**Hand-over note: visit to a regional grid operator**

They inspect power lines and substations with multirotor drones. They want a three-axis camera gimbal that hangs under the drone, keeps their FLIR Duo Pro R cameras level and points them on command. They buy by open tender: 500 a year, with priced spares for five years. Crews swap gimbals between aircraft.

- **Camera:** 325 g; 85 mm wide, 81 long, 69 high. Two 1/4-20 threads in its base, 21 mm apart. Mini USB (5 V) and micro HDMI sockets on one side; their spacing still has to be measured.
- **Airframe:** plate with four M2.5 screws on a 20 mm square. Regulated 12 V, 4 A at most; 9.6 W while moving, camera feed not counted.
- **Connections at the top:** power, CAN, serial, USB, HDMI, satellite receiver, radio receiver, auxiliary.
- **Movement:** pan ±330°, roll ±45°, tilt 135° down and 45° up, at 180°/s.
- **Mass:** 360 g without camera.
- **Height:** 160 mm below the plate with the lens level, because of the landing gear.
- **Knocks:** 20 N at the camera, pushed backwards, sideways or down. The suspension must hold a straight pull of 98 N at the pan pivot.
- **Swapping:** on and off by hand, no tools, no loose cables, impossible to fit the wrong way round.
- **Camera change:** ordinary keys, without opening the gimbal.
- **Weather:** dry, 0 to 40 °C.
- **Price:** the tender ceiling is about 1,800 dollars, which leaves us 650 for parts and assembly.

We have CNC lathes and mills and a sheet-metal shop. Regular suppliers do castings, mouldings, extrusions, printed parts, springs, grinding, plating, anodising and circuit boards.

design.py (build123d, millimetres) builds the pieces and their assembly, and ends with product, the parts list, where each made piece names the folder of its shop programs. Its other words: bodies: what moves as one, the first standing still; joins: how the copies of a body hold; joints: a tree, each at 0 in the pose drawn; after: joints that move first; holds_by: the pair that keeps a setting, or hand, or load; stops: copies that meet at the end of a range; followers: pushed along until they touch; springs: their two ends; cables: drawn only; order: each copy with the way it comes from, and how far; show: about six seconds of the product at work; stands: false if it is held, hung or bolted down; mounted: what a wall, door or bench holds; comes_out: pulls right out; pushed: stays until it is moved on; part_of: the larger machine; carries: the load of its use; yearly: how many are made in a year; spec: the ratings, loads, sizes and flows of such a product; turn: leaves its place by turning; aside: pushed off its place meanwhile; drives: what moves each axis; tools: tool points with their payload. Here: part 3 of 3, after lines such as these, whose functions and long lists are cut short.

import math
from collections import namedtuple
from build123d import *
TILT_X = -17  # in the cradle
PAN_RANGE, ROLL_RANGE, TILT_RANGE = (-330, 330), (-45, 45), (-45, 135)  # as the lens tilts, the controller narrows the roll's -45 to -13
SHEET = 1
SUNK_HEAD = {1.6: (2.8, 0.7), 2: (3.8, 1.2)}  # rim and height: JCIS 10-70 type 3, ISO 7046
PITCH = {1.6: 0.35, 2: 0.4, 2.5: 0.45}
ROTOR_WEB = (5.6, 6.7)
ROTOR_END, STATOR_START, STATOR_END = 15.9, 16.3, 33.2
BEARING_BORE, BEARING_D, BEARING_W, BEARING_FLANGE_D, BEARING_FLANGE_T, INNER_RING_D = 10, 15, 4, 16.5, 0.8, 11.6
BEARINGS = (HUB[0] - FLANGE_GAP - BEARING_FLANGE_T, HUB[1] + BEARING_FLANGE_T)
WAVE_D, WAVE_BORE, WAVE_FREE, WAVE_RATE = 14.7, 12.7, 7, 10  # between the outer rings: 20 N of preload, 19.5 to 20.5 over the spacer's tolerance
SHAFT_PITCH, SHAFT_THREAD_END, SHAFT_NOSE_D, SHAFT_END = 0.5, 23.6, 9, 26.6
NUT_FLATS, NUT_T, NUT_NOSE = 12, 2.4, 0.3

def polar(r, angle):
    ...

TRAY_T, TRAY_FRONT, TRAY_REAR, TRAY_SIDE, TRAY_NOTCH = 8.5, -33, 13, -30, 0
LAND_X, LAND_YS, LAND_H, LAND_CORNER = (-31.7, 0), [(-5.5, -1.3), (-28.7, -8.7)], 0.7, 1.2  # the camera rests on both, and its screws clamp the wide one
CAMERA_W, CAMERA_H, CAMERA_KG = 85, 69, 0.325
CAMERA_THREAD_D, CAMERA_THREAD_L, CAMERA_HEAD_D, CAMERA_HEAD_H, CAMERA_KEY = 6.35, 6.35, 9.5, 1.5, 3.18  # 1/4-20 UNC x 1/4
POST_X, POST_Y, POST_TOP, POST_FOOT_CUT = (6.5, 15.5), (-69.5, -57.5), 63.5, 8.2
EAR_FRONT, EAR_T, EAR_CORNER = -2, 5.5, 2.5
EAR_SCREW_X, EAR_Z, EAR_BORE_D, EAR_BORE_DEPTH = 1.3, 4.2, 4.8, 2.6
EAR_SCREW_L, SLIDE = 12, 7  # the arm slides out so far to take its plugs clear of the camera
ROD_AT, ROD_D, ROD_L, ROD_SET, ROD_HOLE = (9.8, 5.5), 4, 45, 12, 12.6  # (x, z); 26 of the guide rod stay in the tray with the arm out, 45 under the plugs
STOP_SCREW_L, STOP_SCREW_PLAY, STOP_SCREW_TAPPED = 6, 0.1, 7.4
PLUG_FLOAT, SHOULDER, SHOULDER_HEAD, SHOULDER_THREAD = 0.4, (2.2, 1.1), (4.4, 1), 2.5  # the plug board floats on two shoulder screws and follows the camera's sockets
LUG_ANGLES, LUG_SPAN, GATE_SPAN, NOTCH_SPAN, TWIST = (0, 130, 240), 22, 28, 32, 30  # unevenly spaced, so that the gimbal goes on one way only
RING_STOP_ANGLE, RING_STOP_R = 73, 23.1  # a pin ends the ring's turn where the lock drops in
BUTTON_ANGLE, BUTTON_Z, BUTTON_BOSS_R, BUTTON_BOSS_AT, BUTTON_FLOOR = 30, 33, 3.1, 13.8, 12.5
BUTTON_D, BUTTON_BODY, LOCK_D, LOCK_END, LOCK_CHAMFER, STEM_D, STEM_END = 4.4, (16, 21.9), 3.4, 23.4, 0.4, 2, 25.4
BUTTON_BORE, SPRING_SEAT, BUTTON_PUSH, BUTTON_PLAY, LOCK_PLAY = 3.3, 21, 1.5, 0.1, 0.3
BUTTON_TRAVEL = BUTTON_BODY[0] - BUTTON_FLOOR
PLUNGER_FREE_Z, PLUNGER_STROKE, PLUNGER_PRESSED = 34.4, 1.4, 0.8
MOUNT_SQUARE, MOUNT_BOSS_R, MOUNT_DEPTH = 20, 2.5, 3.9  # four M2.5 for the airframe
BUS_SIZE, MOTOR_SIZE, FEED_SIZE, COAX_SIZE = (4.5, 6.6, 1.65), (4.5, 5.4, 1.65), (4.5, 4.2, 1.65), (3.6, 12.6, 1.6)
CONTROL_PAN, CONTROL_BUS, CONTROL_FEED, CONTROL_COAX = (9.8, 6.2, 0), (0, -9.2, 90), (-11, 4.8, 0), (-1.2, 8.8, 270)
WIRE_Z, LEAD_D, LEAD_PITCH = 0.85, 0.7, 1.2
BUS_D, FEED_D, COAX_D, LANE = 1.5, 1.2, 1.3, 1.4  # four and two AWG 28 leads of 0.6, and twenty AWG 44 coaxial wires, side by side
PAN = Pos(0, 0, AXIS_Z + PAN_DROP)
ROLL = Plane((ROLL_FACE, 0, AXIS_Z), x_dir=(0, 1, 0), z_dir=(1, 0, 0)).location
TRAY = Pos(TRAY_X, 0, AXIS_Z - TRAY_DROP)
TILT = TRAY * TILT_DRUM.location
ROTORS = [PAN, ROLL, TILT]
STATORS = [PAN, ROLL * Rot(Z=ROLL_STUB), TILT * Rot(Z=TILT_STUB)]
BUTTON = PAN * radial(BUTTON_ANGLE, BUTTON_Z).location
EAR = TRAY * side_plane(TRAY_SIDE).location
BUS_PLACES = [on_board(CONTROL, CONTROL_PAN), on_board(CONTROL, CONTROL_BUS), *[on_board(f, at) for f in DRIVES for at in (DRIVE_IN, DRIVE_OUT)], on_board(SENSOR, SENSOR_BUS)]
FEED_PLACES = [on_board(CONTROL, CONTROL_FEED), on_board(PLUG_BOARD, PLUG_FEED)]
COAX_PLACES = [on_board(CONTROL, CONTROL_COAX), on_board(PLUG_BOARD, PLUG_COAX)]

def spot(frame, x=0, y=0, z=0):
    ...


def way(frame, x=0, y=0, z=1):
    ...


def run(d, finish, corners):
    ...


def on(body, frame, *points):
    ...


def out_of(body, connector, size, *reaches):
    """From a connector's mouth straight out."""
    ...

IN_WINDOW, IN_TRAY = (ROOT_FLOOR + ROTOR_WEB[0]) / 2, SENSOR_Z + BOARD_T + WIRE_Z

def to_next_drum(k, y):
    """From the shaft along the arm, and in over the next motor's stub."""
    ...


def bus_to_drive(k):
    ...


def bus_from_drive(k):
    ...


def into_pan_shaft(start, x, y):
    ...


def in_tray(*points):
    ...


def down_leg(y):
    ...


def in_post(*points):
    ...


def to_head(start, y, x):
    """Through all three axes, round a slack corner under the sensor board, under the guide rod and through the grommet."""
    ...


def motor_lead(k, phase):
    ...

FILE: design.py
cables = [
    run(BUS_D, "black plastic", out_of("mount", BUS_PLACES[0], BUS_SIZE, 4.7) + on("mount", PAN, (16.8, 5, 27.2), (5, 14.5, 27.2)) + out_of("mount", BUS_PLACES[2], BUS_SIZE, 5.5)[::-1]),
    run(BUS_D, "black plastic", into_pan_shaft(out_of("mount", BUS_PLACES[1], BUS_SIZE), 0, LANE) + to_next_drum(0, -LANE) + bus_to_drive(1)),
    run(BUS_D, "black plastic", bus_from_drive(1) + to_next_drum(1, -LANE) + bus_to_drive(2)),
    run(BUS_D, "black plastic", bus_from_drive(2) + down_leg(LANE) + in_tray((TILT_X - LANE, 16.5, IN_TRAY)) + out_of("cradle", BUS_PLACES[8], BUS_SIZE, 3)[::-1]),
    run(FEED_D, "red plastic", to_head(into_pan_shaft(out_of("mount", FEED_PLACES[0], FEED_SIZE, 3), -1.8, 0.2), 0, 9.7)
        + in_post((9.7, -62.8, 28.5), (9.7, -66.4, 36.5)) + out_of("connector arm", FEED_PLACES[1], FEED_SIZE, 4.6)[::-1]),
    run(COAX_D, "grey plastic", to_head(into_pan_shaft(out_of("mount", COAX_PLACES[0], COAX_SIZE), CONTROL_COAX[0], -LANE), LANE, 11)
        + in_post((11, -62.8, 30)) + out_of("connector arm", COAX_PLACES[1], COAX_SIZE, 1.7)[::-1]),
    *[run(LEAD_D, f"{colour} plastic", motor_lead(k, phase)) for k in range(3) for phase, colour in zip((-1, 0, 1), ("red", "yellow", "blue"))],
]

# ---- The product

BLACK, MACHINED, BENT = "black anodised", "aluminium 6061-T6", "aluminium 5052-H32"


def made(name, material=MACHINED, finish=BLACK, **more):
    return {name: {"folder": name.lower().replace(" ", "_"), "material": material, "finish": finish, **more}}


def bought(name, what, finish, grams, material, **more):
    return {name: {"bought": what, "finish": finish, "grams": grams, "material": material, **more}}


def thread(male, d, pitch, z0, z1):
    return [{"male": male, "d": d, "pitch": pitch, "from": [0, 0, z0], "to": [0, 0, z1]}]


def countersunk(name, standard, size, length, grams):
    return bought(name, f"{standard} countersunk screw M{size} x {length}", "blackened steel", grams, "steel", threads=thread(True, size, PITCH[size], -SUNK_HEAD[size][1], -length))


def c(name, *numbers):
    return [f"{name}-{n}" for n in numbers or (1,)]


def upto(first, last):
    return range(first, last + 1)


LINKS, HOUSINGS = ["Pan arm-1", "Roll arm-1", "Cradle-1"], ["Pan housing-1", "Stator housing-1", "Stator housing-2"]
AXES, PINS = ["pan", "roll", "tilt"], [c("Stop pin", 1), c("Stop pin", 2, 3), c("Stop pin", 4, 5)]
SOCKETS = [f"{name}-1" for name in ("Auxiliary socket", "Satellite socket", "CAN socket", "Power socket", "Serial socket", "USB socket", "HDMI socket")]
HEADER = c("Header body") + c("Header pins")
UP, DOWN = [0, 0, 1], [0, 0, -1]


def rotor_side(k):
    n = k + 1
    return [LINKS[k], *PINS[k], *c("Shaft", n), *c("Shaft nut", n), *c("Bearing spacer", n), *c("Magnet ring", n), *c("Encoder magnet", n), *c("Bearing inner ring", 2 * n - 1, 2 * n),
            *c("Rotor cover", n), *c("Drum screw", 2 * n - 1, 2 * n), *c("Cover screw", 2 * n - 1, 2 * n), *c("Cable sleeve", n)]


def stator_side(k):
    n = k + 1
    return [HOUSINGS[k], *c("Stator core", n), *c("Stator winding", n), *c("Bearing outer ring", 2 * n - 1, 2 * n), *c("Wave spring", n), *c("Drive board", n), *c("Motor connector", n),
            *c("Bus connector", 2 * n + 1, 2 * n + 2), *c("Drive screw", *upto(3 * n - 2, 3 * n)), *c("Stator cover", k), *c("Drum screw", *upto(3 * k + 4, 3 * k + 6)),
            *c("Stub screw", 2 * k - 1, 2 * k)]


def joint_joins(k):
    """The nut clamps both inner rings and their spacer with 1 N m, and has thread locker. Retaining compound cures round the floating outer ring while the wave spring holds it.
    Silicone adhesive holds the sleeve in its window, and the harness slides in it."""
    n = k + 1
    return [[f"Shaft-{n}", LINKS[k], "press"], [f"Magnet ring-{n}", LINKS[k], "glue"], [f"Encoder magnet-{n}", f"Shaft-{n}", "glue"], [f"Stator core-{n}", HOUSINGS[k], "glue"],
            [f"Shaft nut-{n}", f"Shaft-{n}", "glue"], [f"Cable sleeve-{n}", LINKS[k], "glue"], *[[pin, LINKS[k], "press"] for pin in PINS[k]],
            [f"Bearing outer ring-{2 * n - 1}", HOUSINGS[k], "glue"], [f"Bearing outer ring-{2 * n}", HOUSINGS[k], "press"],
            *[[plug, f"Drive board-{n}", "solder"] for plug in c("Bus connector", 2 * n + 1, 2 * n + 2) + c("Motor connector", n)]]


def put(copies, side, travel):
    return {"put": copies, "from": side, "travel": travel}


def group(name, first, *steps):
    return {"group": name, "steps": [{"put": first}, *steps]}


def motor_steps(k):
    """Builds one motor onto its link."""
    n, name, out, back = k + 1, AXES[k], way(ROTORS[k]), way(ROTORS[k], z=-1)
    bearing = [c("Bearing inner ring", i) + c("Bearing outer ring", i) for i in (2 * n - 1, 2 * n)]
    return [
        group(f"{name} stator", [HOUSINGS[k]], put(bearing[1], out, 20), put(c("Stator core", n) + c("Stator winding", n), back, 12)),
        group(f"{name} drive", c("Drive board", n), put(c("Bus connector", 2 * n + 1, 2 * n + 2) + c("Motor connector", n), out, 5)),
        group(f"{name} motor", [LINKS[k]], put(c("Shaft", n), back, 28), put(PINS[k], back, 10), put(c("Magnet ring", n), out, 10), *[put(c("Stop ring"), out, 22)][k:],
              put(bearing[0], out, 20), put(c("Bearing spacer", n), out, 16), put(c("Wave spring", n), out, 16),
              put([f"@{name} stator"], out, 22), put(c("Shaft nut", n), out, 15), put(c("Encoder magnet", n), out, 12), put([f"@{name} drive"], out, 14),
              put(c("Drive screw", *upto(3 * n - 2, 3 * n)), out, 16)),
    ]


def mount_steps(k):
    """Lays a motor's stub into the arm before it."""
    out = Vector(way(ROTORS[k]))
    return [{"put": [f"@{AXES[k]} motor"], "path": [list(out * 5), list(Vector(way(STATORS[k], -40, 0, 0)))]}, put(c("Stub screw", 2 * k - 1, 2 * k), list(out), 10)]


def closing_steps(k):
    n, out, back = k + 1, way(ROTORS[k]), way(ROTORS[k], z=-1)
    steps = [{"put": c("Cable sleeve", n), "path": [way(ROTORS[k], -5, 0, 0), way(ROTORS[k], z=-6)]}, put(c("Rotor cover", n), back, 6), put(c("Drum screw", 2 * n - 1, 2 * n), back, 8)]
    return steps + [put(c("Stator cover", k), out, 6), put(c("Drum screw", *upto(3 * k + 4, 3 * k + 6)), out, 8)] * (k > 0)


def channel_steps(k):
    frame = ROTORS[k]
    return [{"put": [LINKS[k].replace("arm", "arm cover")], "path": [way(frame, SHEET + 0.05, 0, 0), way(frame, 0, 0, 2), way(frame, 10, 0, 10)]}, put(c("Cover screw", 2 * k + 1, 2 * k + 2), way(frame), 8),
            put(c("Cover screw", 2 * k + 7, 2 * k + 8), way(frame, 1, 0, 0), 8)]


BUTTON_OUT = way(BUTTON)
MOTOR_RATED, MOTOR_PEAK, SPEED = 0.045, 0.098, 180  # 0.082 N m an ampere: 0.55 A and 2.3 W for good, 1.2 A for seconds
CAMERA_CENTRE = list(spot(TRAY, TILT_X, POST_Y[1] + CAMERA_W / 2, TRAY_T + LAND_H + CAMERA_H / 2))
EAR_TURNS = (EAR_SCREW_L - EAR_T + EAR_BORE_DEPTH) / PITCH[2.5]  # until the ear screw leaves its thread
KNOCK, SHAFT_PULL = 20, 98  # newtons: a hand or a hard landing at the camera, and the pull that a shaft must bear

product = {
    "name": "Three-axis drone camera gimbal with quick release",
    "yearly": 500,
    "pieces": {
        **made("Port block"), **made("Bayonet plate"), **made("Twist ring"), **made("Ring retainer"), **made("Pan housing"), **made("Stator housing"),
        **made("Pan arm"), **made("Roll arm"), **made("Cradle"), **made("Connector arm"), **made("Rotor cover"), **made("Stator cover"),
        **made("Pan arm cover", BENT), **made("Roll arm cover", BENT), **made("Tray cover", BENT), **made("Post cover", BENT), **made("Head cover", BENT),
        **made("Shaft", "aluminium 7075-T6", "clear anodised", threads=thread(True, BEARING_BORE, SHAFT_PITCH, BEARINGS[1] - 0.3, SHAFT_THREAD_END)),
        **made("Shaft nut", "brass C360", "brass", threads=thread(False, BEARING_BORE, SHAFT_PITCH, 0, NUT_T)),
        **made("Bearing spacer", finish="aluminium"), **made("Guide rod", "hardened shaft steel", "steel"), **made("Stop ring", "spring steel", "blackened steel"), **made("Lock button", "stainless steel 303", "stainless steel"),
        **made("Lock spring", "stainless steel 304", "stainless steel"), **made("Release pad", "rubber EPDM", "black rubber"),
        **made("Port board", "FR4", "black plastic"),
        **{name: piece for board_name in ("Controller", "Drive board", "Sensor board", "Plug board") for name, piece in made(board_name, "FR4", "green plastic").items()},
        **bought("Stator core", "wound stator of frameless gimbal motor 3504, 12 V 1.2 A", "steel", 10, "electrical steel"),
        **bought("Stator winding", "wound stator of frameless gimbal motor 3504, 12 V 1.2 A", "copper", 7, "copper"),
        **bought("Magnet ring", "14-pole rotor ring of frameless gimbal motor 3504", "nickel", 9.7, "steel"),
        **bought("Bearing inner ring", "flanged ball bearing F6700ZZ 10 x 15 x 4", "steel", 0.7, "bearing steel"),
        **bought("Bearing outer ring", "flanged ball bearing F6700ZZ 10 x 15 x 4", "steel", 1.4, "bearing steel"),
        **bought("Wave spring", f"crest-to-crest wave spring {WAVE_D} x {WAVE_BORE} with flat ends, free length {WAVE_FREE}, {WAVE_RATE} N/mm", "stainless steel", 0.4, "stainless steel"),
        **bought("Encoder magnet", "diametric ring magnet 14 x 9 x 3", "nickel", 2, "neodymium"),
        # The plastic carriers of both contact blocks are drawn in one piece with their gold-plated pins
        **bought("Contact block", f"shrouded spring contact block, 2 x 18 at 1.27 mm, {PLUNGER_STROKE} mm stroke, 2 A a pin", "black plastic", 1.3, "PA6"),
        **bought("Contact target", "target block for spring contacts, 2 x 18 at 1.27 mm, 2 A a pin", "gold", 0.6, "PA6"),
        **bought("Auxiliary socket", "JST GH socket SM09B-GHS-TB", "white plastic", 0.3, "PA6"),
        **bought("Satellite socket", "JST ZH socket S3B-ZR, 3 ways", "white plastic", 0.15, "PA6"),
        **bought("CAN socket", "JST GH socket SM04B-GHS-TB", "white plastic", 0.2, "PA6"),
        **bought("Serial socket", "JST GH socket SM06B-GHS-TB", "white plastic", 0.25, "PA6"),
        **bought("Power socket", "CLIK-Mate socket 502494-0270, 4 A", "white plastic", 0.4, "PA6"),
        **bought("USB socket", "micro USB B socket, Molex 47346-0001", "stainless steel", 0.25, "stainless steel"),
        **bought("HDMI socket", "micro HDMI type D socket, Molex 46765", "stainless steel", 0.4, "stainless steel"),
        **bought("Header body", "right-angle pin header 2 x 3, 2.54 mm", "black plastic", 0.15, "PA6"),
        **bought("Header pins", "right-angle pin header 2 x 3, 2.54 mm", "gold", 0.3, "brass"),
        # Socket and plug are drawn as one piece, also where the pan board's second socket stays empty
        **bought("Bus connector", "Pico-EZmate socket and plug, 4 ways, 2.5 A", "white plastic", 0.1, "PA6"),
        **bought("Motor connector", "Pico-EZmate socket and plug, 3 ways, 2.5 A", "white plastic", 0.08, "PA6"),
        **bought("Feed connector", "Pico-EZmate socket and plug, 2 ways, 2.5 A", "white plastic", 0.06, "PA6"),
        **bought("Coax connector", "micro-coaxial socket and plug, 20 ways at 0.5 mm", "stainless steel", 0.15, "stainless steel"),
        **bought("Heater fuse", "thermal fuse, opens at 84 deg C, 1 A", "white plastic", 0.15, "PA6"),
        # Sleeves and grommet are slit and slipped over the harness; they are drawn closed
        **bought("Cable sleeve", "silicone cable sleeve 5 x 0.3", "black rubber", 0.02, "silicone"), **bought("Grommet", "silicone tube 5.5 x 3.5, 5 long", "black rubber", 0.08, "silicone"),
        **bought("Camera power plug", "upright mini USB plug, 10 pins, with shell legs", "stainless steel", 0.6, "stainless steel"),
        **bought("Camera video plug", "upright micro HDMI type D plug, with shell legs", "stainless steel", 0.4, "stainless steel"),
        **bought("Camera screw", "ultra-low-head socket screw 1/4-20 x 1/4", "blackened steel", 2, "steel", threads=thread(True, CAMERA_THREAD_D, 1.27, 0, -CAMERA_THREAD_L), hosted=True),
        **countersunk("Cover screw", "JCIS 10-70 type 3", 1.6, 4, 0.06), **countersunk("Stop screw", "JCIS 10-70 type 3", 1.6, STOP_SCREW_L, 0.09), **countersunk("Retainer screw", "ISO 7046", 2, 12, 0.27),
        **bought("Float screw", "shoulder screw M1.6, shoulder 2.2 x 1.1", "stainless steel", 0.18, "stainless steel", threads=thread(True, 1.6, PITCH[1.6], 0, -SHOULDER_THREAD)),
        **{name: {"bought": what, "finish": "blackened steel"} for name, what in (("Drum screw", "ISO4762 M1.6x4"), ("Block screw", "ISO4762 M2x10"), ("Ear screw", f"ISO4762 M2.5x{EAR_SCREW_L}"),
                                                                                  ("Stub screw", "ISO7380 M2.5x6"))},
        "Drive screw": {"bought": "ISO7045 M2x4"}, "Board screw": {"bought": "ISO7045 M1.6x3"}, "Key pin": {"bought": "ISO2338 2x8"},
        **bought("Guide pin", "ISO 8734 hardened dowel pin 2 x 16", "steel", 0.39, "steel"),
        **bought("Stop pin", "ISO 8752 slotted spring pin 2 x 5", "blackened steel", 0.08, "spring steel"),
    },
    "bodies": {
        "mount": c("Port block"),
        "pan link": rotor_side(0) + stator_side(1) + c("Pan arm cover") + c("Cover screw", 7, 8),
        "roll link": rotor_side(1) + stator_side(2) + c("Roll arm cover") + c("Cover screw", 9, 10),
        "cradle": rotor_side(2) + c("Tray cover") + c("Sensor board") + c("Heater fuse") + c("Bus connector", 9) + c("Camera screw", 1, 2) + c("Board screw", 4, 5, 6) + c("Cover screw", *upto(11, 16)) + c("Stop screw"),
        "connector arm": c("Connector arm") + c("Guide rod") + c("Guide pin") + c("Post cover") + c("Head cover") + c("Plug board") + c("Camera power plug") + c("Camera video plug")
        + c("Coax connector", 2) + c("Feed connector", 2) + c("Float screw", 1, 2) + c("Cover screw", *upto(17, 21)) + c("Grommet"),
        "ear screw": c("Ear screw"), "stop ring": c("Stop ring"), "twist ring": c("Twist ring"), "button": c("Lock button"),
    },
    # The ear screw and the camera screws have a nylon locking patch; every other screw goes in with thread locker.
    "joins": [
        *[join for k in range(3) for join in joint_joins(k)],
        *[[socket_copy, "Port board-1", "solder"] for socket_copy in SOCKETS + c("Header pins") + c("Contact block")],
        *[[plug, "Controller-1", "solder"] for plug in c("Bus connector", 1, 2) + c("Feed connector") + c("Coax connector") + c("Contact target")], ["Bus connector-9", "Sensor board-1", "solder"], ["Heater fuse-1", "Sensor board-1", "solder"],
        *[[plug, "Plug board-1", "solder"] for plug in c("Coax connector", 2) + c("Feed connector", 2) + c("Camera power plug") + c("Camera video plug")],
        *[[pin, "Bayonet plate-1", "glue"] for pin in c("Key pin", 1, 2)], *[[pin, "Connector arm-1", "glue"] for pin in c("Guide rod") + c("Guide pin")], ["Release pad-1", "Bayonet plate-1", "glue"],
        ["Grommet-1", "Connector arm-1", "glue"], ["Stop pin-6", "Ring retainer-1", "press"], [*HEADER, "press"],
    ],
    "joints": [
        {"name": "pan", "type": "hinge", "on": "mount", "moves": "pan link", "at": list(spot(PAN, z=ROTOR_END)), "axis": UP, "range": PAN_RANGE},
        {"name": "roll", "type": "hinge", "on": "pan link", "moves": "roll link", "at": list(spot(ROLL, z=ROTOR_END)), "axis": [1, 0, 0], "range": ROLL_RANGE},
        {"name": "tilt", "type": "hinge", "on": "roll link", "moves": "cradle", "at": list(spot(TILT, z=ROTOR_END)), "axis": [0, -1, 0], "range": TILT_RANGE},
        {"name": "stop ring", "type": "hinge", "on": "mount", "moves": "stop ring", "at": list(spot(PAN, z=ROTOR_WEB[1])), "axis": UP},
        {"name": "button", "type": "slide", "on": "mount", "moves": "button", "at": list(spot(BUTTON, z=BUTTON_BODY[0])), "axis": way(BUTTON, z=-1), "range": [0, BUTTON_TRAVEL]},
        {"name": "twist", "type": "hinge", "on": "mount", "moves": "twist ring", "at": list(spot(PAN, z=BUTTON_Z)), "axis": DOWN, "range": [0, TWIST], "after": {"button": BUTTON_PUSH},
         "holds_by": ["Lock button-1", "Twist ring-1"]},
        {"name": "ear screw", "type": "screw", "on": "cradle", "moves": "ear screw", "at": list(spot(EAR, EAR_SCREW_X, EAR_Z)), "axis": way(EAR), "pitch": PITCH[2.5], "range": [0, round(360 * EAR_TURNS)],
         "comes_out": True},
        {"name": "plug slide", "type": "slide", "on": "cradle", "moves": "connector arm", "at": list(spot(EAR, *ROD_AT)), "axis": way(EAR), "range": [0, SLIDE],
         "after": {"ear screw": round(360 * SLIDE / PITCH[2.5])}, "holds_by": ["Ear screw-1", "Connector arm-1"]},
    ],
    "stops": [{"joint": "button", "at": 0, "between": ["Lock button-1", "Twist ring-1"]}, {"joint": "button", "at": BUTTON_TRAVEL, "between": ["Lock button-1", "Ring retainer-1"]},
              {"joint": "twist", "at": 0, "between": ["Twist ring-1", "Stop pin-6"]}, {"joint": "twist", "at": TWIST, "between": ["Twist ring-1", "Lock button-1"]},
              {"joint": "plug slide", "at": 0, "between": ["Connector arm-1", "Cradle-1"]}, {"joint": "plug slide", "at": SLIDE, "between": ["Guide rod-1", "Stop screw-1"]}],
    "followers": [{"joint": "stop ring", "between": ["Stop ring-1", "Stop pin-1"], "pushed": True}],
    "springs": [{"copy": "Lock spring-1", "from": ["mount", list(spot(BUTTON, z=BUTTON_FLOOR))], "to": ["button", list(spot(BUTTON, z=SPRING_SEAT))]}],
    "drives": [{"joint": name, "by": [f"Stator core-{k + 1}", f"Magnet ring-{k + 1}"], "rated": MOTOR_RATED, "peak": MOTOR_PEAK, "speed": SPEED, "brake": False} for k, name in enumerate(AXES)],
    "tools": [{"on": "Cradle-1", "at": CAMERA_CENTRE, "payload_kg": CAMERA_KG}],
    # 12 V, 4 A at most, from the regulator in the aircraft's power cable: power socket, 4 A fuse, three spring contacts, controller.
    # The whole draw is 3 x 0.9 A for the motors, 0.9 A for the camera, and 0.1 A each for the logic, the sensor's heater, the receivers and the auxiliary socket (0.25 A fuse).
    # 12 V bus with the CAN pair, 2.5 A a lead: one lead (1.25 A fuse) to the pan drive board; one (2 A fuse) down the pan shaft to the roll drive board, on to the tilt drive board and the sensor board.
    # Each motor hangs on its own board's three-phase driver by a three-wire lead: 1.2 A peak in a phase is 10.8 W, or 0.9 A from the bus. That board's Hall chip reads the ring magnet. There are no brakes.
    # 12 V, 0.9 A for the camera: its own pair (1.25 A fuse) from the controller to the plug board, which loses 0.25 V. All three fuses of the harness sit on the controller, ahead of their wires.
    # 5 V, 2 A: a converter on the plug board feeds the mini USB plug's VBUS contacts; ground is at the plug's other end, and no 12 V reaches the camera.
    # The coaxial bundle beside it carries signals only: HDMI's four pairs, hot-plug, DDC and 5 V (10 mA), and six auxiliary lines.
    # The sensor's heater is fed through the thermal fuse on its corner of the board.
    # 3.3 V, 0.2 A: a converter on the controller, each drive board and the sensor board. 5 V, 0.2 A and 3.3 V for the radio receivers: a converter and a regulator on the port board.
    # Every node on the CAN bus has a crystal. A drone gimbal has no stop button: the radio's mode switch makes the controller put the three drivers to sleep.
    # The pan's Hall chip reads one turn. At power-up the pan homes: it turns gently, 160 deg at most, toward the stop that is near if it is wound up; the motor's current tells whether it meets it.
    # To fit the camera, the ear screw is backed out 7 mm, where it still holds, and the connector arm slides out on its greased guide rod to the stop screw; the corner in the tray pays out the cables.
    # The harness is threaded from the controller's end, plugs end-on, before any sleeve or cover goes on: the bus first, then the camera's pair, then the coaxial bundle.
    # Its loop in the pan rotor gives 39 mm: slack for the twist, and to plug in the controller.
    # The bundles are loose strands in PTFE tape that twist in the shafts, staked with silicone beside their plugs; each is drawn as one round cord
    "cables": cables,
    "order": [
        group("sensor", c("Sensor board"), put(c("Bus connector", 9), UP, 5), put(c("Heater fuse"), UP, 5)),
        group("plugs", c("Plug board"), put(c("Coax connector", 2) + c("Feed connector", 2), [0, -1, 0], 5), put(c("Camera power plug") + c("Camera video plug"), [0, 1, 0], 5)),
        group("connector arm", c("Connector arm"), put(c("Guide rod"), [0, 1, 0], 14), put(c("Guide pin"), [0, 1, 0], 6)),
        group("controller", c("Controller"), put(c("Bus connector", 1, 2) + c("Feed connector") + c("Coax connector"), DOWN, 5), put(c("Contact target"), UP, 5)),
        group("release", c("Ring retainer"), put(["@controller"], DOWN, 10), put(c("Board screw", 1, 2, 3), DOWN, 10), put(c("Lock spring"), BUTTON_OUT, 12),
              put(c("Lock button"), BUTTON_OUT, 8), {**put(c("Twist ring"), DOWN, 14), "aside": {"Lock button-1": way(BUTTON, z=-BUTTON_TRAVEL)}},
              put(c("Stop pin", 6), [*polar(1, RING_STOP_ANGLE), 0], 8)),
        group("bayonet", c("Bayonet plate"), put(c("Release pad"), DOWN, 4)),
        group("ports", c("Port board"), put(SOCKETS, UP, 5), put(HEADER, UP, 5), put(c("Contact block"), DOWN, 5)),
        *motor_steps(2), *motor_steps(1), *motor_steps(0),
        {"put": ["@pan motor"]}, *mount_steps(1), *mount_steps(2),
        put(["@sensor"], DOWN, 10), put(c("Board screw", 4, 5, 6), DOWN, 8), put(c("Camera screw", 1, 2), DOWN, 16),
        put(["@connector arm"], [0, -1, 0], 35), put(c("Ear screw"), [0, -1, 0], 18),
        put(["@plugs"], [0, 1, 0], 10), put(c("Float screw", 1, 2), [0, 1, 0], 10), put(c("Head cover"), [0, 1, 0], 10), put(c("Cover screw", 20, 21), [0, 1, 0], 8),
        put(c("Grommet"), [1, 0, 0], 9), put(c("Post cover"), [1, 0, 0], 4), put(c("Cover screw", 17, 18, 19), [1, 0, 0], 6),
        put(c("Tray cover"), DOWN, 18), put(c("Cover screw", *upto(11, 16)) + c("Stop screw"), DOWN, 8), put(c("Cover screw", 5, 6), [0, 1, 0], 8),
        *channel_steps(1), *channel_steps(0), *closing_steps(2), *closing_steps(1),
        put(["@release"], UP, 10), put(c("Retainer screw", 1, 2, 3), UP, 18), *closing_steps(0),
        # The aircraft half is really built complete, key pins bonded, and goes in straight while the ring stands open; here the plate turns in before its pins
        {**put(["@bayonet"], UP, 8), "turn": {"at": list(spot(PAN)), "axis": UP, "angle": TWIST}},
        put(c("Key pin", 1, 2), UP, 10), put(["@ports"], UP, 12), put(c("Port block"), UP, 10), put(c("Block screw", 1, 2, 3), UP, 14),
    ],
    "show": [{"move": {"tilt": 90}, "seconds": 1.2}, {"move": {"pan": 120, "tilt": 30, "roll": 30}, "seconds": 1.4}, {"move": {"pan": -60, "tilt": -35, "roll": -13}, "seconds": 1.8},
             {"move": {"pan": 0, "tilt": 0, "roll": 0}, "seconds": 1.4}],
    "carries": [{"on": ["Cradle-1"], "newtons": 3.2}],
    "stands": False,
    "part_of": "camera drone",  # the two camera screws go into its camera, and are drawn as they stand in it
    "mounted": ["Port block-1"],
    "spec": {"grams": 360, "volts": 12, "watts": 9.6, "size": [None, None, 160], "mates": [["Port block-1", f"holes {MOUNT_SQUARE}"], ["Camera screw-1", "1/4-20"]],
             "loads": [*[{"on": "Cradle-1", "newtons": KNOCK, "way": side} for side in ([1, 0, 0], [0, 1, 0], DOWN)], {"on": "Shaft-1", "newtons": SHAFT_PULL, "way": DOWN}]},
}
